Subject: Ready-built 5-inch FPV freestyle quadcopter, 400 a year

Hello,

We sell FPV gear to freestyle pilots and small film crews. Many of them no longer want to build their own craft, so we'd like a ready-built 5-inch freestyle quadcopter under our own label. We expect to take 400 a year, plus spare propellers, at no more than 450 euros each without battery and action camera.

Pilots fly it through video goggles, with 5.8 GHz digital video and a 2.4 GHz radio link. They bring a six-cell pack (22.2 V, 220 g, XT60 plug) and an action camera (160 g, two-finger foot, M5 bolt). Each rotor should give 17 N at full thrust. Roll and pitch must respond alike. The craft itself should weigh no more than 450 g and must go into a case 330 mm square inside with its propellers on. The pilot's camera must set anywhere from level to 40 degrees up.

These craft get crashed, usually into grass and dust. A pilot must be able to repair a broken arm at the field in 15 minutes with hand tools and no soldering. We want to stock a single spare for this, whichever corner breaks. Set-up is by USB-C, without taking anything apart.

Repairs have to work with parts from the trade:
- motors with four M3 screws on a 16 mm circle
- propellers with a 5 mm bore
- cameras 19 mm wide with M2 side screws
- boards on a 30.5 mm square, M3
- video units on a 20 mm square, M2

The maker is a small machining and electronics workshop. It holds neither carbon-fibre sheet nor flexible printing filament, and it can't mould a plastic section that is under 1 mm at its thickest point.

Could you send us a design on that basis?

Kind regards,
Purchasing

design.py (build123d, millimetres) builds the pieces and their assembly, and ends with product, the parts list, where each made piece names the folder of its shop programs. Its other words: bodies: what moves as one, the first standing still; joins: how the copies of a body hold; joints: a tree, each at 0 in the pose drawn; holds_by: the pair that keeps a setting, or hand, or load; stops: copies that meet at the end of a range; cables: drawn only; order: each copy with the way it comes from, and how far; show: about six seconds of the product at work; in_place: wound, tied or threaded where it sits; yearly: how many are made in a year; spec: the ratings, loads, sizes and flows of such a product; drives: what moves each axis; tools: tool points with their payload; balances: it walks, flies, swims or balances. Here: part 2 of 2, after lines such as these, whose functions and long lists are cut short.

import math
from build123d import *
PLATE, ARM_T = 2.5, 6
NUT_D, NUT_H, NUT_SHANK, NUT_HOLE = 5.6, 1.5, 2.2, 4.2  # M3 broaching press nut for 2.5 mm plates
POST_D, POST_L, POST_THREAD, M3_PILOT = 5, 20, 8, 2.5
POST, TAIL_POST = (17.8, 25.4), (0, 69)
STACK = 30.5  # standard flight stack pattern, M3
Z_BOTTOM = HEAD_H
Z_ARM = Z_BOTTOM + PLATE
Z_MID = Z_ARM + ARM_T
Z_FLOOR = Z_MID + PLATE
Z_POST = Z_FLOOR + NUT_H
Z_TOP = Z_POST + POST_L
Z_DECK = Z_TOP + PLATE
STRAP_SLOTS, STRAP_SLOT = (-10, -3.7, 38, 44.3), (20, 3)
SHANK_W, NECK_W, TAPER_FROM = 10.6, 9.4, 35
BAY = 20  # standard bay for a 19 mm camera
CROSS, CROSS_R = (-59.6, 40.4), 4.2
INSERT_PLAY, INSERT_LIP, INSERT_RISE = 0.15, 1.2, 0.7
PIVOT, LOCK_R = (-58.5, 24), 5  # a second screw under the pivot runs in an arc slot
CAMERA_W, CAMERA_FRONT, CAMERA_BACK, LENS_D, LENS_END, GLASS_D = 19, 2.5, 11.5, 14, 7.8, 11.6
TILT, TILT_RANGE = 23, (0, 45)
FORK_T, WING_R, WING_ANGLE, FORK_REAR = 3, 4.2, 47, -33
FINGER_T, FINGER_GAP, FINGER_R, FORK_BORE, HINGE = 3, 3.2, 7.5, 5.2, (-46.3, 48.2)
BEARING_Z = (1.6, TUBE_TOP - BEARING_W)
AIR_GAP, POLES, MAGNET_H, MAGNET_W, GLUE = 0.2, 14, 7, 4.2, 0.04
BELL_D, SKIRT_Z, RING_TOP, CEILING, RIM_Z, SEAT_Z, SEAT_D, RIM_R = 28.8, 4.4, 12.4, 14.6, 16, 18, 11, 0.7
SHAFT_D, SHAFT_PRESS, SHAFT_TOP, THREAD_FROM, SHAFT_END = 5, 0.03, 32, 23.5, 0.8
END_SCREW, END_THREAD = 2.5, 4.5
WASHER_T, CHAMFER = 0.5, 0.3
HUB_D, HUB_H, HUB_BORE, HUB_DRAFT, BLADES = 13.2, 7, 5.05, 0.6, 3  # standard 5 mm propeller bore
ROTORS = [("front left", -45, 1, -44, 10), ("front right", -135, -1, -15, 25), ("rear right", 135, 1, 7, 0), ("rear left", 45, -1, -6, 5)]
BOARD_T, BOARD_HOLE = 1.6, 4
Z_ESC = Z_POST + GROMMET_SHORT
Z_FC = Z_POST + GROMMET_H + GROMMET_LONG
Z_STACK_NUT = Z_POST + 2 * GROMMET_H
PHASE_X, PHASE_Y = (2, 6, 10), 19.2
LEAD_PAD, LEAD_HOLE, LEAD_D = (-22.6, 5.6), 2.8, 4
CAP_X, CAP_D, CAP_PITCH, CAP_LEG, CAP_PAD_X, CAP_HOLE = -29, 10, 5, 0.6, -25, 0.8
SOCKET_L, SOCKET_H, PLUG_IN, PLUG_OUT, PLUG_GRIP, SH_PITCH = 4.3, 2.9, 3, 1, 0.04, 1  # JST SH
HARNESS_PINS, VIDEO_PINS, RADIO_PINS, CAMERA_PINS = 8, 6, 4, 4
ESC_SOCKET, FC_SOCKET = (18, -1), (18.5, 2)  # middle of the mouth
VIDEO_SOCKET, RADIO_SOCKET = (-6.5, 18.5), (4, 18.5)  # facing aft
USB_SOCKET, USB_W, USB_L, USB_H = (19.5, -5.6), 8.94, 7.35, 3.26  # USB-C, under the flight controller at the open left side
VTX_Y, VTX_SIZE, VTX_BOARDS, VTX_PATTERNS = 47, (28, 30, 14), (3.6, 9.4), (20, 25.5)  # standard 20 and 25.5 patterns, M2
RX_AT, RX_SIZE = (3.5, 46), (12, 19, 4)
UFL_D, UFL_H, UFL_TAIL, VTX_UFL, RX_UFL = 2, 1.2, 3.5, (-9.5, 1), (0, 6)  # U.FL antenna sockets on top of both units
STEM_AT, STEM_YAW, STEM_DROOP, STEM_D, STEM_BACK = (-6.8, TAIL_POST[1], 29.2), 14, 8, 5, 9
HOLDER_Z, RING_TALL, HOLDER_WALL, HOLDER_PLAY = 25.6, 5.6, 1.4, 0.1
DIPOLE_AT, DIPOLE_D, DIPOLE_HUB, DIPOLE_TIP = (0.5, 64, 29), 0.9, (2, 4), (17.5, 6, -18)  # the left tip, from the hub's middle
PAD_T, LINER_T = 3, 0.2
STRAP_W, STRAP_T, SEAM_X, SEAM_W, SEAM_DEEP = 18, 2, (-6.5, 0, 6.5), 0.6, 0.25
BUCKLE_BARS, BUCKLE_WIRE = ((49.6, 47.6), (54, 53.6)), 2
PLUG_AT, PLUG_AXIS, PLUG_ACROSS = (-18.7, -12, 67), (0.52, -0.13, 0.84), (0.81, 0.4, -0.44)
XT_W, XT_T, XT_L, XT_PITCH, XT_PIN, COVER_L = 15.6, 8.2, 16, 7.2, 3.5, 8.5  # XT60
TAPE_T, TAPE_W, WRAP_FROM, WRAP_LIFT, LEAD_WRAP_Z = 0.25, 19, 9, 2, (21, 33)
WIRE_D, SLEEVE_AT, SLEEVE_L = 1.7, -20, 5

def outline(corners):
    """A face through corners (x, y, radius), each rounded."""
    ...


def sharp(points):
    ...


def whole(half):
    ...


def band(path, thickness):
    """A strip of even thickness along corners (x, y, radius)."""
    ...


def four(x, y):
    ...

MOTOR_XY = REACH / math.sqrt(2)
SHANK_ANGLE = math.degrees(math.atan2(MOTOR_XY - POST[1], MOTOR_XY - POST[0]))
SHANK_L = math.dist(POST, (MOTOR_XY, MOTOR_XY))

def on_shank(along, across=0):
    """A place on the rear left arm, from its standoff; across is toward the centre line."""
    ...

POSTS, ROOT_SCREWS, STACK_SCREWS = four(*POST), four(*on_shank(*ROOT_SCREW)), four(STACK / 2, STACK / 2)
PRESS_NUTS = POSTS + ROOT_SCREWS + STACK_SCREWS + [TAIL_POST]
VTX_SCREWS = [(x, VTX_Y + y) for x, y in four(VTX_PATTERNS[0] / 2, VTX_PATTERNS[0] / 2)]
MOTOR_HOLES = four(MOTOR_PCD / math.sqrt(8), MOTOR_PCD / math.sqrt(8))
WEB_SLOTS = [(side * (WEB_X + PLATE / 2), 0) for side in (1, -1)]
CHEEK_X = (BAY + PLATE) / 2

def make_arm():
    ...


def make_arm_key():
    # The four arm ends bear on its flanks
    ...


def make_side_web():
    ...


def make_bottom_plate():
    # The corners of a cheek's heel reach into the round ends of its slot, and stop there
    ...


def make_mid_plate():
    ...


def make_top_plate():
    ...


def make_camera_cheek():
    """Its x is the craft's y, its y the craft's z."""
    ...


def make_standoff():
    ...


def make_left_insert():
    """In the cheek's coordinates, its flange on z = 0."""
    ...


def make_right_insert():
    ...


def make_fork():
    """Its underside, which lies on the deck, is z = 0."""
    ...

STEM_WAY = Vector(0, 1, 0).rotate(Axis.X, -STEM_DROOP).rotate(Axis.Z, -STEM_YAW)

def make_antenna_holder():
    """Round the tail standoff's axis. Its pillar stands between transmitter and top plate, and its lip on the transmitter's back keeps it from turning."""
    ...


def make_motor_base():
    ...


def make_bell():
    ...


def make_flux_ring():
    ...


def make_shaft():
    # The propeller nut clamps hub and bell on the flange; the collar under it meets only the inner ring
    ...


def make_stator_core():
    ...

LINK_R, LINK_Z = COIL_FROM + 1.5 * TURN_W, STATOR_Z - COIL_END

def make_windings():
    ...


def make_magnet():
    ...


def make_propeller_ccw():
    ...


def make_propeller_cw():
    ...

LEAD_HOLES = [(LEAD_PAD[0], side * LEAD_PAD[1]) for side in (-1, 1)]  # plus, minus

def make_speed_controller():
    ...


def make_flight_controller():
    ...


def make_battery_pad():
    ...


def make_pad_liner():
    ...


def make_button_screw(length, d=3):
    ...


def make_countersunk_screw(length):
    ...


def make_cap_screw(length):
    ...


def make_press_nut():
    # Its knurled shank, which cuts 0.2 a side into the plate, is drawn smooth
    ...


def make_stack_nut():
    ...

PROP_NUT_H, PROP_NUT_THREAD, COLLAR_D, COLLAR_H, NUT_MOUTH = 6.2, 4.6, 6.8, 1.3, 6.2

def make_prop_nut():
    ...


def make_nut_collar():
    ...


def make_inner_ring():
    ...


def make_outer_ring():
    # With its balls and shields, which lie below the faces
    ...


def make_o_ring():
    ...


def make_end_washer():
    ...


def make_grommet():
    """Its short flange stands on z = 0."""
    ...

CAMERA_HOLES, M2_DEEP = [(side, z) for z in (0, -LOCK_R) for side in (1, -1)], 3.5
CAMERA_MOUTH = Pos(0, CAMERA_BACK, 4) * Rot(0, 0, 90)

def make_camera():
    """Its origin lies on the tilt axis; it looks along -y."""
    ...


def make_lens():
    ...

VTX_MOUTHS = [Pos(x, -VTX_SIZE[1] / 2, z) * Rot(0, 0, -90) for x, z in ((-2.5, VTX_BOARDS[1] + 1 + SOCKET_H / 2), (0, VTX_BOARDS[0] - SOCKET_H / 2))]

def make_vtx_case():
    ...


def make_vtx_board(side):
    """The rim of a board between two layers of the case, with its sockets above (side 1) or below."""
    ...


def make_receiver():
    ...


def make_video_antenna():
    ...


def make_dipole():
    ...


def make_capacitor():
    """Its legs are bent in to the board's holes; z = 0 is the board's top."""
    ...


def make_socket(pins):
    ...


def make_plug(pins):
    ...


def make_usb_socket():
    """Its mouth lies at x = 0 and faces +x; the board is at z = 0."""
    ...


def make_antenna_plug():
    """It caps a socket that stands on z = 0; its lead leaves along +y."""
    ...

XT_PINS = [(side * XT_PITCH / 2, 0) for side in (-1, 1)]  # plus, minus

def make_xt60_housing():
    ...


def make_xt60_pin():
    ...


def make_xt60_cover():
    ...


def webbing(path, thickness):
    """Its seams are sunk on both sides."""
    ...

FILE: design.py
def make_strap():
    """Along the craft, through the top plate's inner front and outer rear slot; z = 0 is the floor."""
    front, rear, under = STRAP_SLOTS[1], STRAP_SLOTS[3], Z_TOP - STRAP_T / 2
    fixed, loose = BUCKLE_BARS
    loop = [(47.8, 47.6, 0), (rear, 39.5, 6), (rear, under, 1.3), (front, under, 1.3), (front, 41, 8), (-8.6, 60, 22), (8, 75.6, 24), (38, 75.6, 26), (52.2, 53, 0)]
    flap = [(45.6, 42, 0), (45.8, 48, 6), (47.6, 53.6, 0)]
    back = [(56, 54.4, 0), (42, 78, 30), (7, 78, 27), (-7.6, 61.6, 0)]
    with BuildPart() as tail:
        add(webbing(back, STRAP_T + 1.2))
        tip, way = Vector(0, *back[-1][:2]), (Vector(0, *back[-1][:2]) - Vector(0, *back[-2][:2])).normalized()
        with BuildSketch(Plane(tip, x_dir=way, z_dir=way.cross(Vector(1, 0, 0)))):
            Rectangle(STRAP_W - 1, STRAP_W + 2)
            with Locations((-STRAP_W / 2, 0)):
                Circle(STRAP_W / 2 + 0.02, mode=Mode.SUBTRACT)
        extrude(amount=4, both=True, mode=Mode.SUBTRACT)
    with BuildPart() as strap:
        add(webbing(loop, STRAP_T))
        extrude(Plane.YZ * band(flap, STRAP_T), STRAP_W / 2, both=True)
        add(tail.part)
        with BuildSketch(Plane.YZ):
            with Locations(fixed, loose):
                Circle(BUCKLE_WIRE / 2 + STRAP_T + 0.1)
        extrude(amount=STRAP_W / 2, both=True)
        with BuildSketch(Plane.YZ):
            with Locations(fixed, loose):
                Circle(BUCKLE_WIRE / 2)
        extrude(amount=STRAP_W / 2, both=True, mode=Mode.SUBTRACT)
    return strap.part


def make_buckle():
    span = math.dist(*BUCKLE_BARS)
    with BuildPart() as buckle:
        with BuildSketch(Plane.YZ):
            with Locations((span / 2, 0)):
                Circle(BUCKLE_WIRE / 2)
        sweep(path=outline([(x, y, 1.8) for x, y in four(STRAP_W / 2 + 2, span / 2)]).outer_wire())
    return buckle.part


def wrap_section(along, lift, grow):
    """Round the arm and the three wires that lie lift above it."""
    x, wires, top = SHANK_W / 2 + grow, 1.5 * WIRE_D + 0.6 + grow, ARM_T + lift + WIRE_D + 0.1 + grow
    return Plane.YZ.offset(along) * outline(whole([(x, -grow, grow), (x, ARM_T + grow, grow), (wires, top, 0.8 + grow)]))


def make_arm_wrap():
    with BuildPart() as wrap:
        loft([wrap_section(0, WRAP_LIFT, TAPE_T), wrap_section(TAPE_W, 0, TAPE_T)])
        loft([wrap_section(0, WRAP_LIFT, 0), wrap_section(TAPE_W, 0, 0)], mode=Mode.SUBTRACT)
    return wrap.part


def make_lead_sleeve():
    with BuildPart() as sleeve:
        with BuildSketch(Plane.YZ):
            with Locations((0, WIRE_D / 2 + 0.4)):
                SlotOverall(3 * WIRE_D + 0.9, WIRE_D + 0.8)
                SlotOverall(3 * WIRE_D + 0.3, WIRE_D + 0.2, mode=Mode.SUBTRACT)
        extrude(amount=SLEEVE_L)
    return sleeve.part


LEAD_RISE = [(-23.6, side * LEAD_PAD[1]) for side in (-1, 1)]


def make_lead_wrap():
    """Round the capacitor, whose axis is its origin, and both battery leads."""
    circles = [(Vector(0, 0), CAP_D / 2)] + [(Vector(x - CAP_X, y), LEAD_D / 2 + 0.1) for x, y in LEAD_RISE]
    with BuildPart() as wrap:
        for grow, mode in ((TAPE_T, Mode.ADD), (0, Mode.SUBTRACT)):
            with BuildSketch():
                for k, (centre, radius) in enumerate(circles):
                    other, other_radius = circles[(k + 1) % 3]
                    out = (other - centre).normalized().rotate(Axis.Z, -math.degrees(math.acos((radius - other_radius) / (other - centre).length)))
                    add(outline(sharp([(p.X, p.Y) for p in (centre, centre + out * (radius + grow), other + out * (other_radius + grow), other)])))
                    with Locations(centre):
                        Circle(radius + grow)
                add(outline(sharp([(centre.X, centre.Y) for centre, _ in circles])))
            extrude(amount=LEAD_WRAP_Z[1] - LEAD_WRAP_Z[0], mode=mode)
    return wrap.part


# ---- Places
SIGNS = four(1, 1)
MOTORS = [Pos(x * MOTOR_XY, y * MOTOR_XY, Z_MID) for x, y in SIGNS]
STATORS = [place * Rot(0, 0, rotor[1]) for place, rotor in zip(MOTORS, ROTORS)]
BELLS = [place * Rot(0, 0, rotor[4]) for place, rotor in zip(MOTORS, ROTORS)]
PROPELLERS = [place * Pos(0, 0, SEAT_Z) * Rot(0, 0, rotor[3]) for place, rotor in zip(MOTORS, ROTORS)]
UNDER = Rot(180, 0, 0)
ARMS = [place * (Pos(0, 0, -ARM_T) if x == y else UNDER) for place, (x, y) in zip(STATORS, SIGNS)]
SHANKS = [Pos(x * POST[0], y * POST[1], Z_ARM) * Rot(0, 0, math.degrees(math.atan2(y * (MOTOR_XY - POST[1]), x * (MOTOR_XY - POST[0])))) for x, y in SIGNS]
CAMERA = Pos(0, *PIVOT) * Rot(-TILT, 0, 0)
PLUG = Plane(PLUG_AT, x_dir=Vector(PLUG_ACROSS).project_to_plane(Plane((0, 0, 0), z_dir=PLUG_AXIS)), z_dir=PLUG_AXIS).location
Z_VTX_TOP, Z_FC_MOUTH = Z_FLOOR + VTX_SIZE[2], Z_FC + BOARD_T + SOCKET_H / 2
VTX, RECEIVER = Pos(0, VTX_Y, Z_FLOOR), Pos(*RX_AT, Z_VTX_TOP)
SOCKETS = [Pos(*ESC_SOCKET, Z_ESC + BOARD_T + SOCKET_H / 2), Pos(*FC_SOCKET, Z_FC_MOUTH)]
VIDEO_PLUGS = [Pos(*VIDEO_SOCKET, Z_FC_MOUTH) * Rot(0, 0, 90), VTX * VTX_MOUTHS[0]]
RADIO_PLUG = Pos(*RADIO_SOCKET, Z_FC_MOUTH) * Rot(0, 0, 90)
CAMERA_PLUGS = [CAMERA * CAMERA_MOUTH, VTX * VTX_MOUTHS[1]]
ANTENNA_PLUGS = [VTX * Pos(*VTX_UFL, VTX_SIZE[2]), RECEIVER * Pos(*RX_UFL, RX_SIZE[2])]


def upright(x):
    """A plate that stands fore and aft, from x to the left."""
    return Plane.YZ.offset(x).location


def facing(side, x, y, z):
    return Pos(side * x, y, z) * Rot(0, side * 90, 0)


if __name__ == "__main__":
    arm, web, cheek, standoff = make_arm(), make_side_web(), make_camera_cheek(), make_standoff()
    base, core, windings, bell, ring, shaft, magnet = make_motor_base(), make_stator_core(), make_windings(), make_bell(), make_flux_ring(), make_shaft(), make_magnet()
    ccw, cw, prop_nut, collar = make_propeller_ccw(), make_propeller_cw(), make_prop_nut(), make_nut_collar()
    inner_ring, outer_ring, o_ring, washer = make_inner_ring(), make_outer_ring(), make_o_ring(), make_end_washer()
    press_nut, stack_nut, grommet = make_press_nut(), make_stack_nut(), make_grommet()
    post_screw, root_screw, stack_screw, motor_screw, cross_screw = (make_button_screw(length) for length in (18, 12, 22, 9, 8))
    end_screw, deck_screw, fork_screw, small_screw = make_button_screw(4, END_SCREW), make_countersunk_screw(8), make_countersunk_screw(12), make_cap_screw(6)
    vtx_screw, socket, pin = make_cap_screw(5), make_socket(HARNESS_PINS), make_xt60_pin()
    harness_plug, video_plug, camera_plug, antenna_plug = make_plug(HARNESS_PINS), make_plug(VIDEO_PINS), make_plug(CAMERA_PINS), make_antenna_plug()
    wrap, sleeve = make_arm_wrap(), make_lead_sleeve()
    bar_a, bar_b = (Vector(0, *bar) for bar in BUCKLE_BARS)
    assembly = Compound(children=[
        Pos(0, 0, Z_MID) * make_mid_plate(),  # Mid plate-1
        Pos(0, 0, Z_BOTTOM) * make_bottom_plate(),  # Bottom plate-1
        Pos(0, 0, Z_TOP) * make_top_plate(),  # Top plate-1
        Pos(0, 0, Z_ARM) * make_arm_key(),  # Arm key-1
        *[place * arm for place in ARMS],  # Arm
        *[upright(x - PLATE / 2) * Pos(0, Z_ARM + ARM_T / 2) * web for x, _ in WEB_SLOTS],  # Side web
        *[upright(side * CHEEK_X - PLATE / 2) * cheek for side in (1, -1)],  # Camera cheek
        *[Pos(x, y, Z_FLOOR) * press_nut for x, y in PRESS_NUTS],  # Press nut
        *[Pos(x, y, Z_POST) * standoff for x, y in POSTS + [TAIL_POST]],  # Standoff
        facing(-1, -POST_L / 2, *CROSS) * standoff,  # Standoff-6
        *[Pos(x, y, Z_BOTTOM) * UNDER * post_screw for x, y in POSTS],  # Outer arm screw
        *[Pos(x, y, Z_BOTTOM) * UNDER * root_screw for x, y in ROOT_SCREWS],  # Inner arm screw
        *[Pos(x, y, Z_MID) * UNDER * stack_screw for x, y in STACK_SCREWS],  # Stack screw
        Pos(*TAIL_POST, Z_MID) * UNDER * make_button_screw(10),  # Tail screw-1
        *[Pos(x, y, Z_DECK - 0.04) * deck_screw for x, y in POSTS[2:] + [TAIL_POST]],  # Deck screw
        *[Pos(x, y, Z_DECK + FORK_T - 0.04) * fork_screw for x, y in POSTS[:2]],  # Fork screw
        *[facing(side, BAY / 2 + PLATE, *CROSS) * cross_screw for side in (1, -1)],  # Cross screw
        Pos(0, 0, Z_DECK) * make_fork(),  # Fork-1
        upright(CAMERA_W / 2) * make_left_insert(),  # Left insert-1
        upright(-CAMERA_W / 2) * make_right_insert(),  # Right insert-1
        CAMERA * make_camera(),  # Camera-1
        CAMERA * Pos(0, 1.5 - LENS_END, 0) * Rot(90, 0, 0) * make_lens(),  # Lens-1
        *[CAMERA * facing(side, BAY / 2 + PLATE + INSERT_RISE, 0, z) * small_screw for side, z in CAMERA_HOLES],  # Camera screw
        *[place * base for place in STATORS],  # Motor base
        *[place * core for place in STATORS],  # Stator core
        *[place * windings for place in STATORS],  # Windings
        *[place * Pos(0, 0, z) * outer_ring for place in MOTORS for z in BEARING_Z],  # Bearing outer ring
        *[place * Pos(0, 0, z) * inner_ring for place in MOTORS for z in BEARING_Z],  # Bearing inner ring
        *[place * bell for place in BELLS],  # Bell
        *[place * ring for place in BELLS],  # Flux ring
        *[place * Rot(0, 0, k * 360 / POLES) * magnet for place in BELLS for k in range(POLES)],  # Magnet
        *[place * shaft for place in BELLS],  # Shaft
        *[place * Pos(0, 0, (SHAFT_END + BEARING_Z[0]) / 2) * o_ring for place in MOTORS],  # O-ring
        *[place * Pos(0, 0, SHAFT_END - WASHER_T) * washer for place in MOTORS],  # End washer
        *[place * Pos(0, 0, SHAFT_END - WASHER_T) * UNDER * end_screw for place in MOTORS],  # End screw
        *[place * Pos(x, y, -ARM_T) * UNDER * motor_screw for place in STATORS for x, y in MOTOR_HOLES],  # Motor screw
        *[place * ccw for place in PROPELLERS[::2]],  # Propeller CCW
        *[place * cw for place in PROPELLERS[1::2]],  # Propeller CW
        *[place * Pos(0, 0, HUB_H) * prop_nut for place in PROPELLERS],  # Propeller nut
        *[place * Pos(0, 0, HUB_H + PROP_NUT_THREAD) * collar for place in PROPELLERS],  # Nut collar
        *[place * Pos(WRAP_FROM, 0, 0) * wrap for place in SHANKS],  # Arm wrap
        *[place * Pos(SHANK_L + SLEEVE_AT, 0, ARM_T) * sleeve for place in SHANKS],  # Lead sleeve
        Pos(0, 0, Z_ESC) * make_speed_controller(),  # Speed controller-1
        Pos(0, 0, Z_FC) * make_flight_controller(),  # Flight controller-1
        *[place * Pos(x, y) * grommet for place in (Pos(0, 0, Z_POST), Pos(0, 0, Z_STACK_NUT) * UNDER) for x, y in STACK_SCREWS],  # Grommet
        *[Pos(x, y, Z_STACK_NUT) * stack_nut for x, y in STACK_SCREWS],  # Stack nut
        *[place * socket for place in SOCKETS],  # Harness socket
        *[place * harness_plug for place in SOCKETS],  # Harness plug
        Pos(*USB_SOCKET, Z_FC) * UNDER * make_usb_socket(),  # USB socket-1
        VIDEO_PLUGS[0] * make_socket(VIDEO_PINS),  # Video socket-1
        RADIO_PLUG * make_socket(RADIO_PINS),  # Radio socket-1
        *[place * video_plug for place in VIDEO_PLUGS],  # Video plug
        RADIO_PLUG * make_plug(RADIO_PINS),  # Radio plug-1
        *[place * camera_plug for place in CAMERA_PLUGS],  # Camera plug
        *[place * antenna_plug for place in ANTENNA_PLUGS],  # Antenna plug
        Pos(CAP_X, 0, Z_ESC + BOARD_T) * make_capacitor(),  # Capacitor-1
        Pos(CAP_X, 0, LEAD_WRAP_Z[0]) * make_lead_wrap(),  # Lead wrap-1
        PLUG * make_xt60_housing(),  # XT60 housing-1
        PLUG * make_xt60_cover(),  # XT60 cover-1
        *[PLUG * Pos(x, y) * pin for x, y in XT_PINS],  # XT60 pin
        VTX * make_vtx_case(),  # Video transmitter-1
        Pos(0, VTX_Y, Z_FLOOR + VTX_BOARDS[1]) * make_vtx_board(1),  # Upper transmitter board-1
        Pos(0, VTX_Y, Z_FLOOR + VTX_BOARDS[0]) * make_vtx_board(-1),  # Lower transmitter board-1
        *[Pos(x, y, Z_MID) * UNDER * vtx_screw for x, y in VTX_SCREWS],  # Transmitter screw
        RECEIVER * make_receiver(),  # Receiver-1
        Pos(*TAIL_POST, HOLDER_Z) * make_antenna_holder(),  # Antenna holder-1
        Plane(STEM_AT, z_dir=STEM_WAY).location * make_video_antenna(),  # Video antenna-1
        Pos(DIPOLE_AT) * make_dipole(),  # Dipole-1
        Pos(0, 0, Z_DECK) * make_battery_pad(),  # Battery pad-1
        Pos(0, 0, Z_DECK + PAD_T) * make_pad_liner(),  # Pad liner-1
        Pos(0, 0, 0) * make_strap(),  # Strap-1
        Plane((bar_a + bar_b) / 2, x_dir=(1, 0, 0), z_dir=Vector(1, 0, 0).cross(bar_b - bar_a)).location * make_buckle(),  # Buckle-1
    ])


# ---- Cable ways
def spot(place, x=0, y=0, z=0):
    return [round(v, 2) for v in (place * Pos(x, y, z)).position]


INSULATION = {"black": "#17181a plastic", "red": "#d3202a plastic", "white": "#f1efe9 plastic", "yellow": "#f0c419 plastic"}


def cable(d, colour, *points):
    """Points are (place, direction) on the frame, or (body, place, direction)."""
    return {"d": d, "finish": INSULATION[colour], "through": [[p[0] if len(p) == 3 else "frame", [round(v, 2) for v in p[-2]], [round(v, 3) for v in Vector(*p[-1]).normalized()]] for p in points]}


def motor_wire(side_x, side_y, k):
    """From the windings along the arm and round the outside of the standoff; k = 0 is the outer wire, which lies lowest."""
    across, lying, stacked = (k - 1) * WIRE_D, Z_MID + WIRE_D / 2 + 0.05, Z_ESC + BOARD_T + 1.6 + k * WIRE_D
    inward = -Vector(1, 0).rotate(Axis.Z, SHANK_ANGLE)
    points = [((*on_shank(SHANK_L - LINK_R - 0.8, across), Z_MID + LINK_Z - 0.6), (inward.X, inward.Y, -1)),
              ((*on_shank(SHANK_L + SLEEVE_AT + SLEEVE_L, across), lying + 0.35), inward), ((*on_shank(SHANK_L + SLEEVE_AT, across), lying + 0.35), inward),
              ((*on_shank(WRAP_FROM + TAPE_W, across), lying), inward), ((*on_shank(WRAP_FROM, across), lying + WRAP_LIFT), (inward.X, inward.Y, 0.2)),
              ((*on_shank(1.5, k * 0.7 - 5.4), (lying + WRAP_LIFT + stacked) / 2 + 0.3 * k), (-0.3, -1, 0.4 + 0.15 * k)),
              ((STACK / 2 + 1.3, POST[1] - 4.8, stacked), (-1, -0.15, 0.1)),
              ((PHASE_X[2 - k], PHASE_Y, Z_ESC + BOARD_T + WIRE_D / 2), (-1, -0.1, -0.3))]
    return cable(WIRE_D, "black", *[[(side_x * x, side_y * y, z) for x, y, z in point] for point in points])


def battery_lead(k, colour, middle):
    up = (0, 0, 1)
    return cable(LEAD_D, colour, ((*LEAD_HOLES[k], Z_ESC + BOARD_T), up), ((*LEAD_RISE[k], LEAD_WRAP_Z[0] + 3), up), ((*LEAD_RISE[k], LEAD_WRAP_Z[1]), up), middle,
                 (spot(PLUG, *XT_PINS[k]), PLUG_AXIS), (spot(PLUG, *XT_PINS[k], COVER_L - 4), PLUG_AXIS))


def pin_of(plug, pins, k):
    """Where the k-th wire leaves a plug."""
    return spot(plug, PLUG_OUT, (k - (pins - 1) / 2) * SH_PITCH)


def harness_wire(k, colour):
    """The wires bow aft, clear of a plug in the USB socket."""
    low, high = (pin_of(place, HARNESS_PINS, k) for place in SOCKETS)
    out, aft = high[0] + 4.5, high[1] + 4
    return cable(0.8, colour, (low, (1, 0.3, 0)), ((out, aft - 0.5, low[2] + 1.6), (0.1, 0.7, 1)), ((out, aft - 0.5, high[2] - 1.8), (-0.2, -0.4, 1)), (high, (-1, -0.2, 0)))


def video_wire(k, colour):
    start, end = pin_of(VIDEO_PLUGS[0], VIDEO_PINS, VIDEO_PINS - 1 - k), pin_of(VIDEO_PLUGS[1], VIDEO_PINS, k)
    return cable(0.8, colour, (start, (0, 1, 0)), ((start[0] + 1, (start[1] + end[1]) / 2, end[2] + 1), (0.3, 0.7, -1)), (end, (0, 1, 0)))


def radio_wire(k, colour):
    start = pin_of(RADIO_PLUG, RADIO_PINS, RADIO_PINS - 1 - k)
    return cable(0.8, colour, (start, (0, 1, 0)), ((start[0] + 4, (start[1] + RX_FRONT) / 2, RX_MIDDLE), (0, 1, 0)), ((start[0], RX_FRONT, RX_MIDDLE), (0, 1, 0)))


CAMERA_SLACK = 7.5  # the lead's bow to the side pays out as the camera is levelled
RX_FRONT, RX_MIDDLE = RX_AT[1] - RX_SIZE[1] / 2, Z_VTX_TOP + RX_SIZE[2] / 2
STEM_START = Vector(STEM_AT) - STEM_WAY * STEM_BACK
# Rails: VBAT 22.2 V (25.2 full), 60 A lasting and 160 A for a few seconds, from the pack through the XT60 and two 12 AWG leads to the speed controller.
#   On the speed controller: a 26 V suppressor and 40 V transistors; 10 V 0.2 A for the gate drivers and 3.3 V 0.1 A for its processors.
#   On the flight controller, fed by the harness: 9 V 1.5 A for the video transmitter, 5 V 1 A for the receiver, 3.3 V 0.2 A for processor and gyro.
# Each motor: its own three half bridges, three 20 AWG wires, 40 A peak. No brakes or encoders; speed returns on its harness wire.
# Camera: power and video on one plugged cable from the transmitter, laid on the mid plate before the speed controller goes in.
# Transmitter: a plugged six-wire lead to a serial port, with two 1 A contacts for each pole. Receiver: its own four-wire lead, plugged into a second port.
# Protection: no fuse, as is usual on such craft; the flight controller reads the pack's current and voltage and warns the pilot.
# Stop: the radio's arming switch and the loss of its link cut all four drives; unplugging isolates the craft.
CABLES = [
    *[motor_wire(x, y, k) for x, y in SIGNS for k in range(3)],
    battery_lead(0, "red", ((-24.2, -10, 55), (0.1, -0.25, 1))),
    battery_lead(1, "black", ((-21.6, -2.5, 53), (0.2, -0.65, 1))),
    *[harness_wire(k, colour) for k, colour in enumerate(["white"] * 5 + ["black", "white", "red"])],
    *[video_wire(k, colour) for k, colour in enumerate(["red", "red", "black", "black", "white", "yellow"])],
    *[radio_wire(k, colour) for k, colour in enumerate(["red", "black", "white", "yellow"])],
    cable(1.4, "black", ("camera", spot(CAMERA_PLUGS[0], PLUG_OUT), (0, 1, -0.4)), ((CAMERA_SLACK, -35, Z_FLOOR + 4), (0, 1, -0.5)), ((0, -22, Z_FLOOR + 0.8), (0, 1, 0)),
          ((0, 21, Z_FLOOR + 0.8), (0, 1, 0)), (spot(CAMERA_PLUGS[1], PLUG_OUT), (0, 1, 0))),
    cable(1.2, "black", (STEM_START, -STEM_WAY), (spot(ANTENNA_PLUGS[0], 0, UFL_TAIL, UFL_H), (0, -1, 0))),
    cable(1, "black", ((DIPOLE_AT[0] + DIPOLE_HUB[1] / 2, *DIPOLE_AT[1:]), (1, -0.8, 0)), (spot(ANTENNA_PLUGS[1], 0, UFL_TAIL, UFL_H), (0, -1, 0))),
]


# ---- Lists for the product
def copies(name, *numbers):
    return [f"{name}-{n}" for n in numbers]


def every(name, count):
    return copies(name, *range(1, count + 1))


def put(names, way=None, travel=30):
    return {"put": names, "from": [round(v, 3) for v in way], "travel": travel} if way else {"put": names}


def thread(male, d, pitch, start, end):
    return {"male": male, "d": d, "pitch": pitch, "from": list(start), "to": list(end)}


def made(folder, material, finish, **more):
    return {"folder": folder, "material": material, "finish": finish, **more}


def bought(name, material, finish, grams, **more):
    return {"bought": name, "material": material, "finish": finish, "grams": grams, **more}


def standard(name, finish="blackened steel"):
    return {"bought": name, "finish": finish}


def magnets(n):
    return copies("Magnet", *range((n - 1) * POLES + 1, n * POLES + 1))


def propeller(n):
    return f"Propeller {'CCW' if n % 2 else 'CW'}-{(n + 1) // 2}"


def rotor_body(n):
    return [f"{name}-{n}" for name in ("Bell", "Flux ring", "Shaft", "O-ring", "End washer", "End screw", "Propeller nut", "Nut collar")] + [propeller(n)] + magnets(n) + copies("Bearing inner ring", 2 * n - 1, 2 * n)

def motor_joins(n):
    return [[f"Stator core-{n}", f"Motor base-{n}", "glue"], [f"Shaft-{n}", f"Bell-{n}", "press"], [f"Flux ring-{n}", f"Bell-{n}", "glue"],
            *[[name, f"Flux ring-{n}", "glue"] for name in magnets(n)],
            *[[name, f"Motor base-{n}", "press"] for name in copies("Bearing outer ring", 2 * n - 1, 2 * n)],
            [f"End screw-{n}", f"Shaft-{n}", "glue"],  # thread lock
            *[[name, f"Motor base-{n}", "glue"] for name in copies("Motor screw", *range(4 * n - 3, 4 * n + 1))],  # thread lock
            [f"Arm wrap-{n}", f"Arm-{n}", "glue"]]  # the tape's own adhesive


def motor_steps(n):
    rings = [[f"Bearing outer ring-{k}", f"Bearing inner ring-{k}"] for k in (2 * n - 1, 2 * n)]
    # The cured rotor is balanced in two planes to G6.3, with putty inside the bell that is not drawn
    rotor = [put([f"Bell-{n}"]), put([f"Shaft-{n}"], DOWN), put([f"Flux ring-{n}"], DOWN), put(magnets(n), DOWN)]
    # The bearings are pressed by their outer rings; the rotor slides in by hand, and the O-ring preloads the pair
    motor = [put([f"Motor base-{n}"]), put(rings[0], DOWN), put(rings[1], UP), put([f"Stator core-{n}", f"Windings-{n}"], UP), put([f"@rotor {n}"], UP),
             put([f"O-ring-{n}"], DOWN), put([f"End washer-{n}"], DOWN), put([f"End screw-{n}"], DOWN)]
    return [{"group": f"rotor {n}", "steps": rotor}, {"group": f"motor {n}", "steps": motor}, put([f"@motor {n}"], UP)]


UP, DOWN, LEFT, RIGHT, FORE, AFT = (0, 0, 1), (0, 0, -1), (1, 0, 0), (-1, 0, 0), (0, -1, 0), (0, 1, 0)
NUMBERS = (1, 2, 3, 4)
CARBON, BLACK, PURPLE, GOLD, YELLOW = "#26272b plastic", "#202124 plastic", "#a83ccb anodised", "#e2aa22 anodised", "#ffc808 plastic"
STATOR = "wound stator 2306, 12 slots, 1950 KV with 14 magnets, 25.2 V 40 A"
CAMERA_UNIT = "micro FPV camera 19 x 19 with brass M2 inserts, 5 V 1 W"
VIDEO_UNIT = "digital video transmitter 5.8 GHz, 7 to 25 V 6 W, 20 x 20 M2"
XT60 = "XT60H battery plug, male, with cover, 60 A lasting and 180 A in bursts"
STRAP = "hook-and-loop battery strap 18 x 250 with steel buckle"
LOCK_NUT = "flanged nylon-insert lock nut M5, low"
RPM, RATED, PEAK = 32700, 0.12, 0.19
PLUGGED = {"Harness plug-1": "Harness socket-1", "Harness plug-2": "Harness socket-2", "Video plug-1": "Video socket-1", "Video plug-2": "Video transmitter-1", "Radio plug-1": "Radio socket-1",
           "Camera plug-1": "Camera-1", "Camera plug-2": "Video transmitter-1", "Antenna plug-1": "Video transmitter-1", "Antenna plug-2": "Receiver-1"}

product = {
    "name": "5-inch true-X FPV freestyle quadcopter",
    "yearly": 400,
    "pieces": {
        "Mid plate": made("mid_plate", "phenolic laminate", CARBON),
        "Bottom plate": made("bottom_plate", "phenolic laminate", CARBON),
        "Top plate": made("top_plate", "phenolic laminate", CARBON),
        "Arm key": made("arm_key", "phenolic laminate", CARBON),
        "Arm": made("arm", "aluminium 7075-T6", "#26272b anodised"),
        "Side web": made("side_web", "phenolic laminate", CARBON),
        "Camera cheek": made("camera_cheek", "phenolic laminate", CARBON),
        "Standoff": made("standoff", "aluminium 6061-T6", PURPLE, threads=[thread(False, 3, 0.5, (0, 0, 0), (0, 0, POST_THREAD)), thread(False, 3, 0.5, (0, 0, POST_L), (0, 0, POST_L - POST_THREAD))]),
        "Fork": made("fork", "PA12", BLACK),
        "Left insert": made("left_insert", "PETG", "#141416 plastic"),
        "Right insert": made("right_insert", "PETG", "#141416 plastic"),
        "Antenna holder": made("antenna_holder", "PA12", BLACK),
        "Motor base": made("motor_base", "aluminium 7075-T6", GOLD),
        "Bell": made("bell", "aluminium 7075-T6", PURPLE),
        "Flux ring": made("flux_ring", "mild steel S235", "zinc steel"),
        "Shaft": made("shaft", "stainless steel 420", "stainless steel"),
        "Propeller CCW": made("propeller_ccw", "PC", YELLOW),
        "Propeller CW": made("propeller_cw", "PC", YELLOW),
        "Speed controller": made("speed_controller", "FR4", "black plastic"),
        "Flight controller": made("flight_controller", "FR4", "black plastic"),
        "Battery pad": made("battery_pad", "rubber", "#1b7f98 rubber"),
        "Pad liner": made("pad_liner", "card", "white plastic"),
        "Press nut": bought("broaching press nut M3 for laminates, hole 4.2", "steel", "zinc steel", 0.3, threads=[thread(False, 3, 0.5, (0, 0, NUT_H), (0, 0, -NUT_SHANK))]),
        "Outer arm screw": standard("ISO7380 M3x18"),
        "Inner arm screw": standard("ISO7380 M3x12"),
        "Stack screw": standard("ISO7380 M3x22"),
        "Tail screw": standard("ISO7380 M3x10"),
        "Motor screw": bought("button head motor screw M3 x 9, for 6 mm arms", "steel", "blackened steel", 0.65, threads=[thread(True, 3, 0.5, (0, 0, 0), (0, 0, -9))]),
        "Deck screw": standard("ISO10642 M3x8"),
        "Fork screw": standard("ISO10642 M3x12"),
        "Cross screw": standard("ISO7380 M3x8", "stainless steel"),
        "Camera screw": standard("ISO4762 M2x6"),
        "Transmitter screw": standard("ISO4762 M2x5"),
        "End screw": standard("ISO7380 M2.5x4"),
        "End washer": standard("ISO7089 M2.5", "zinc steel"),
        "O-ring": standard("ORING 4x1", "black rubber"),
        "Bearing outer ring": standard("BEARING 684", "steel"),
        "Bearing inner ring": standard("BEARING 684", "steel"),
        "Stack nut": bought("nylon hexagon nut M3", "PA6", "black plastic", 0.05, threads=[thread(False, 3, 0.5, (0, 0, 0), (0, 0, 2.4))]),
        "Propeller nut": bought(LOCK_NUT, "aluminium", "#2c2d31 anodised", 0.7, threads=[thread(False, SHAFT_D, 0.8, (0, 0, 0), (0, 0, PROP_NUT_THREAD))]),
        "Nut collar": bought(LOCK_NUT, "PA6", "#d9d9de plastic", 0.02),
        "Stator core": bought(STATOR, "electrical steel", "dark grey paint", 7.5),
        "Windings": bought(STATOR, "copper", "copper", 6),
        "Magnet": bought("arc magnet N52SH 7 x 4.2 x 0.93", "neodymium", "nickel", 0.21),
        "Grommet": bought("silicone stack grommet M3 for a 4 mm hole", "silicone", "#1f8fc4 rubber", 0.2),
        "Harness socket": bought("JST SH socket, 8 pins, side entry", "PA6", "#e9e4d6 plastic", 0.15),
        "Harness plug": bought("JST SH plug, 8 pins, keyed", "PA6", "white plastic", 0.1),
        "USB socket": bought("USB-C socket, 16 pins, surface mount", "stainless steel", "stainless steel", 0.6),
        "Video socket": bought("JST SH socket, 6 pins, side entry", "PA6", "#e9e4d6 plastic", 0.12),
        "Video plug": bought("JST SH plug, 6 pins, keyed", "PA6", "white plastic", 0.08),
        "Radio socket": bought("JST SH socket, 4 pins, side entry", "PA6", "#e9e4d6 plastic", 0.1),
        "Radio plug": bought("JST SH plug, 4 pins, keyed", "PA6", "white plastic", 0.05),
        "Camera plug": bought("JST SH plug, 4 pins, keyed, black", "PA6", "black plastic", 0.05),
        "Antenna plug": bought("U.FL coaxial plug", "brass", "gold", 0.05),
        "Capacitor": bought("low-ESR electrolytic capacitor 680 uF 35 V, 10 x 20, leads at 5", "aluminium", "#1c1d22 plastic", 2.6),
        "XT60 housing": bought(XT60, "PA6", "#fbab0c plastic", 1.6),
        "XT60 cover": bought(XT60, "PA6", "#6d7078 plastic", 0.8),
        "XT60 pin": bought(XT60, "brass", "gold", 1.2),
        "Camera": bought(CAMERA_UNIT, "ABS", "#131315 plastic", 7.5, threads=[thread(False, 2, 0.4, (side * CAMERA_W / 2, 0, z), (side * (CAMERA_W / 2 - M2_DEEP), 0, z)) for side, z in CAMERA_HOLES]),
        "Lens": bought(CAMERA_UNIT, "glass", "#1c2c48 plastic", 0.5),
        "Video transmitter": bought(VIDEO_UNIT, "aluminium", "#d81e3c anodised", 21, threads=[thread(False, 2, 0.4, (x, y - VTX_Y, 0), (x, y - VTX_Y, M2_DEEP)) for x, y in VTX_SCREWS]),
        "Upper transmitter board": bought(VIDEO_UNIT, "FR4", "#cdbfa5 plastic", 0.5),
        "Lower transmitter board": bought(VIDEO_UNIT, "FR4", "#cdbfa5 plastic", 0.5),
        "Receiver": bought("ELRS radio receiver 2.4 GHz, 5 V 0.5 W, sleeved", "PVC", "black plastic", 1.5),
        "Video antenna": bought("stub antenna 5.8 GHz, circular", "ABS", BLACK, 3),
        "Dipole": bought("wire dipole antenna 2.4 GHz", "PVC", "black plastic", 0.15, flexible=True),
        "Strap": bought(STRAP, "fabric", "#1b1b1e fabric", 7),
        "Buckle": bought(STRAP, "steel", "chrome", 1.4),
        "Arm wrap": bought("insulating tape 19 mm, wound", "PVC", "#2a2b30 plastic", 0.3, flexible=True),
        "Lead wrap": bought("insulating tape 12 mm, wound", "PVC", "#2a2b30 plastic", 0.3, flexible=True),
        "Lead sleeve": bought("heat-shrink sleeve 4.8 x 5", "PVC", "black plastic", 0.05, flexible=True),
    },
    "bodies": {"frame": ["Mid plate-1"], **{f"{rotor[0]} rotor": rotor_body(n) for n, rotor in zip(NUMBERS, ROTORS)}, "camera": ["Camera-1", "Lens-1", "Camera plug-1", *every("Camera screw", 4)]},
    "joins": [
        *[[nut, "Mid plate-1", "press"] for nut in every("Press nut", len(PRESS_NUTS))],
        *[join for n in NUMBERS for join in motor_joins(n)],
        ["Harness socket-1", "Speed controller-1", "solder"], *[[name, "Flight controller-1", "solder"] for name in ("Harness socket-2", "USB socket-1", "Video socket-1", "Radio socket-1")],
        *[[plug, socket, "press"] for plug, socket in PLUGGED.items()],  # friction locks that fingers undo
        ["Capacitor-1", "Speed controller-1", "solder"], ["Lead wrap-1", "Capacitor-1", "glue"],
        ["Receiver-1", "Video transmitter-1", "glue"],  # double-sided tape, not drawn
        ["Video antenna-1", "Antenna holder-1", "snap"], ["Dipole-1", "Antenna holder-1", "press"],  # both pull out by hand
        ["Left insert-1", "Camera cheek-1", "press"], ["Right insert-1", "Camera cheek-2", "press"],  # on their ribs, up to the flange
        *[[name, "Camera-1", "glue"] for name in every("Camera screw", 4)],  # weak thread lock; they are slackened to set the tilt
        ["Battery pad-1", "Top plate-1", "glue"],
        ["Pad liner-1", "Battery pad-1", "glue"],  # it only clings, and is peeled off before use
        ["Strap-1", "Top plate-1", "tie"],  # threaded through two slots and closed by its buckle and hooks
    ],
    "joints": [
        *[{"name": rotor[0], "type": "hinge", "on": "frame", "moves": f"{rotor[0]} rotor", "at": spot(place), "axis": [0, 0, rotor[2]]} for place, rotor in zip(MOTORS, ROTORS)],
        {"name": "camera tilt", "type": "hinge", "on": "frame", "moves": "camera", "at": [0, *PIVOT], "axis": [-1, 0, 0], "range": [limit - TILT for limit in TILT_RANGE], "holds_by": ["Left insert-1", "Camera-1"]},
    ],
    "stops": [{"joint": "camera tilt", "at": limit - TILT, "between": ["Camera screw-3", "Left insert-1"]} for limit in TILT_RANGE],
    "drives": [{"joint": rotor[0], "by": [f"Stator core-{n}", f"Flux ring-{n}"], "rated": RATED, "peak": PEAK, "speed": RPM * 6, "brake": False} for n, rotor in zip(NUMBERS, ROTORS)],
    "tools": [{"on": "Fork-1", "at": [0, *HINGE], "payload_kg": 0.16}, {"on": "Top plate-1", "at": [0, 15, Z_DECK + PAD_T], "payload_kg": 0.22}],
    "balances": True,
    "cables": CABLES,
    # The frame's steel screws go in with medium thread lock, which a hand key undoes
    "order": [
        put(["Mid plate-1"]), put(every("Press nut", len(PRESS_NUTS)), UP), put([*every("Stack screw", 4), "Tail screw-1"], DOWN),
        put(["Arm key-1"], DOWN), *[put([name], DOWN) for name in every("Arm", 4)], put(every("Side web", 2), DOWN), put(["Bottom plate-1"], DOWN),
        put(every("Inner arm screw", 4) + every("Outer arm screw", 4), DOWN), put(every("Standoff", 5), UP),
        *[step for n in NUMBERS for step in motor_steps(n)], put(every("Motor screw", 16), DOWN),
        {"group": "speed controller", "steps": [put(["Speed controller-1"]), put(["Harness socket-1"], UP), put(["Capacitor-1"], UP), {"put": every("Grommet", 4), "in_place": "opened"}]},
        put(["@speed controller"], UP),
        {"group": "flight controller", "steps": [put(["Flight controller-1"]), put(["Harness socket-2", "Video socket-1", "Radio socket-1"], UP), put(["USB socket-1"], DOWN),
                                                 {"put": copies("Grommet", 5, 6, 7, 8), "in_place": "opened"}]},
        put(["@flight controller"], UP), put(every("Stack nut", 4), UP), put(every("Harness plug", 2), LEFT), put(["Video plug-1", "Radio plug-1"], AFT),
        put(["XT60 housing-1", "XT60 cover-1", *every("XT60 pin", 2)], PLUG_AXIS),
        {"put": every("Lead sleeve", 4), "in_place": "threaded"}, {"put": [*every("Arm wrap", 4), "Lead wrap-1"], "in_place": "wound"},
        {"group": "transmitter", "steps": [put(["Video transmitter-1", "Upper transmitter board-1", "Lower transmitter board-1"]), put(["Video plug-2", "Camera plug-2"], FORE)]},
        put(["@transmitter"], UP), put(every("Transmitter screw", 4), DOWN), put(["Receiver-1"], UP),
        put(["Antenna holder-1"], UP), put(["Video antenna-1"], STEM_WAY), {"put": ["Dipole-1"], "in_place": "threaded"}, put(every("Antenna plug", 2), UP),
        {"group": "left cheek", "steps": [put(["Camera cheek-1"]), put(["Left insert-1"], RIGHT)]},
        {"group": "right cheek", "steps": [put(["Camera cheek-2"]), put(["Right insert-1"], LEFT)]},
        {"group": "cage", "steps": [put(["Camera-1", "Lens-1"]), put(["@left cheek"], LEFT), put(copies("Camera screw", 1, 3), LEFT), put(["@right cheek"], RIGHT), put(copies("Camera screw", 2, 4), RIGHT)]},
        put(["@cage"], UP, 50), put(["Camera plug-1"], Vector(AFT).rotate(Axis.X, -TILT), 6),
        {"put": ["Top plate-1"], "path": [[0, 5, 0], [0, 0, 14], [70, 0, 0]]}, put(every("Deck screw", 3), UP),
        {"group": "fork", "steps": [put(["Fork-1"]), put(["Standoff-6"], LEFT)]}, put(["@fork"], UP),
        put(["Cross screw-1"], LEFT), put(["Cross screw-2"], RIGHT), put(every("Fork screw", 2), UP),
        put(["Battery pad-1"], UP, 12), put(["Pad liner-1"], UP, 12), put(["Buckle-1"], UP), {"put": ["Strap-1"], "in_place": "threaded"},
        put([propeller(n) for n in NUMBERS], UP), put(every("Propeller nut", 4) + every("Nut collar", 4), UP),
    ],
    "show": [
        {"move": {"camera tilt": TILT_RANGE[0] - TILT}, "seconds": 0.7},
        {"move": {"camera tilt": TILT_RANGE[1] - TILT}, "seconds": 1},
        {"move": {"camera tilt": 0, **{rotor[0]: 360 for rotor in ROTORS}}, "seconds": 1.3},
        {"move": {rotor[0]: 2880 for rotor in ROTORS}, "seconds": 3, "steady": True},
    ],
    "spec": {"grams": 370, "volts": 22.2, "loads": [{"on": f"Motor base-{n}", "newtons": 17, "way": [0, 0, 1]} for n in NUMBERS]},
}
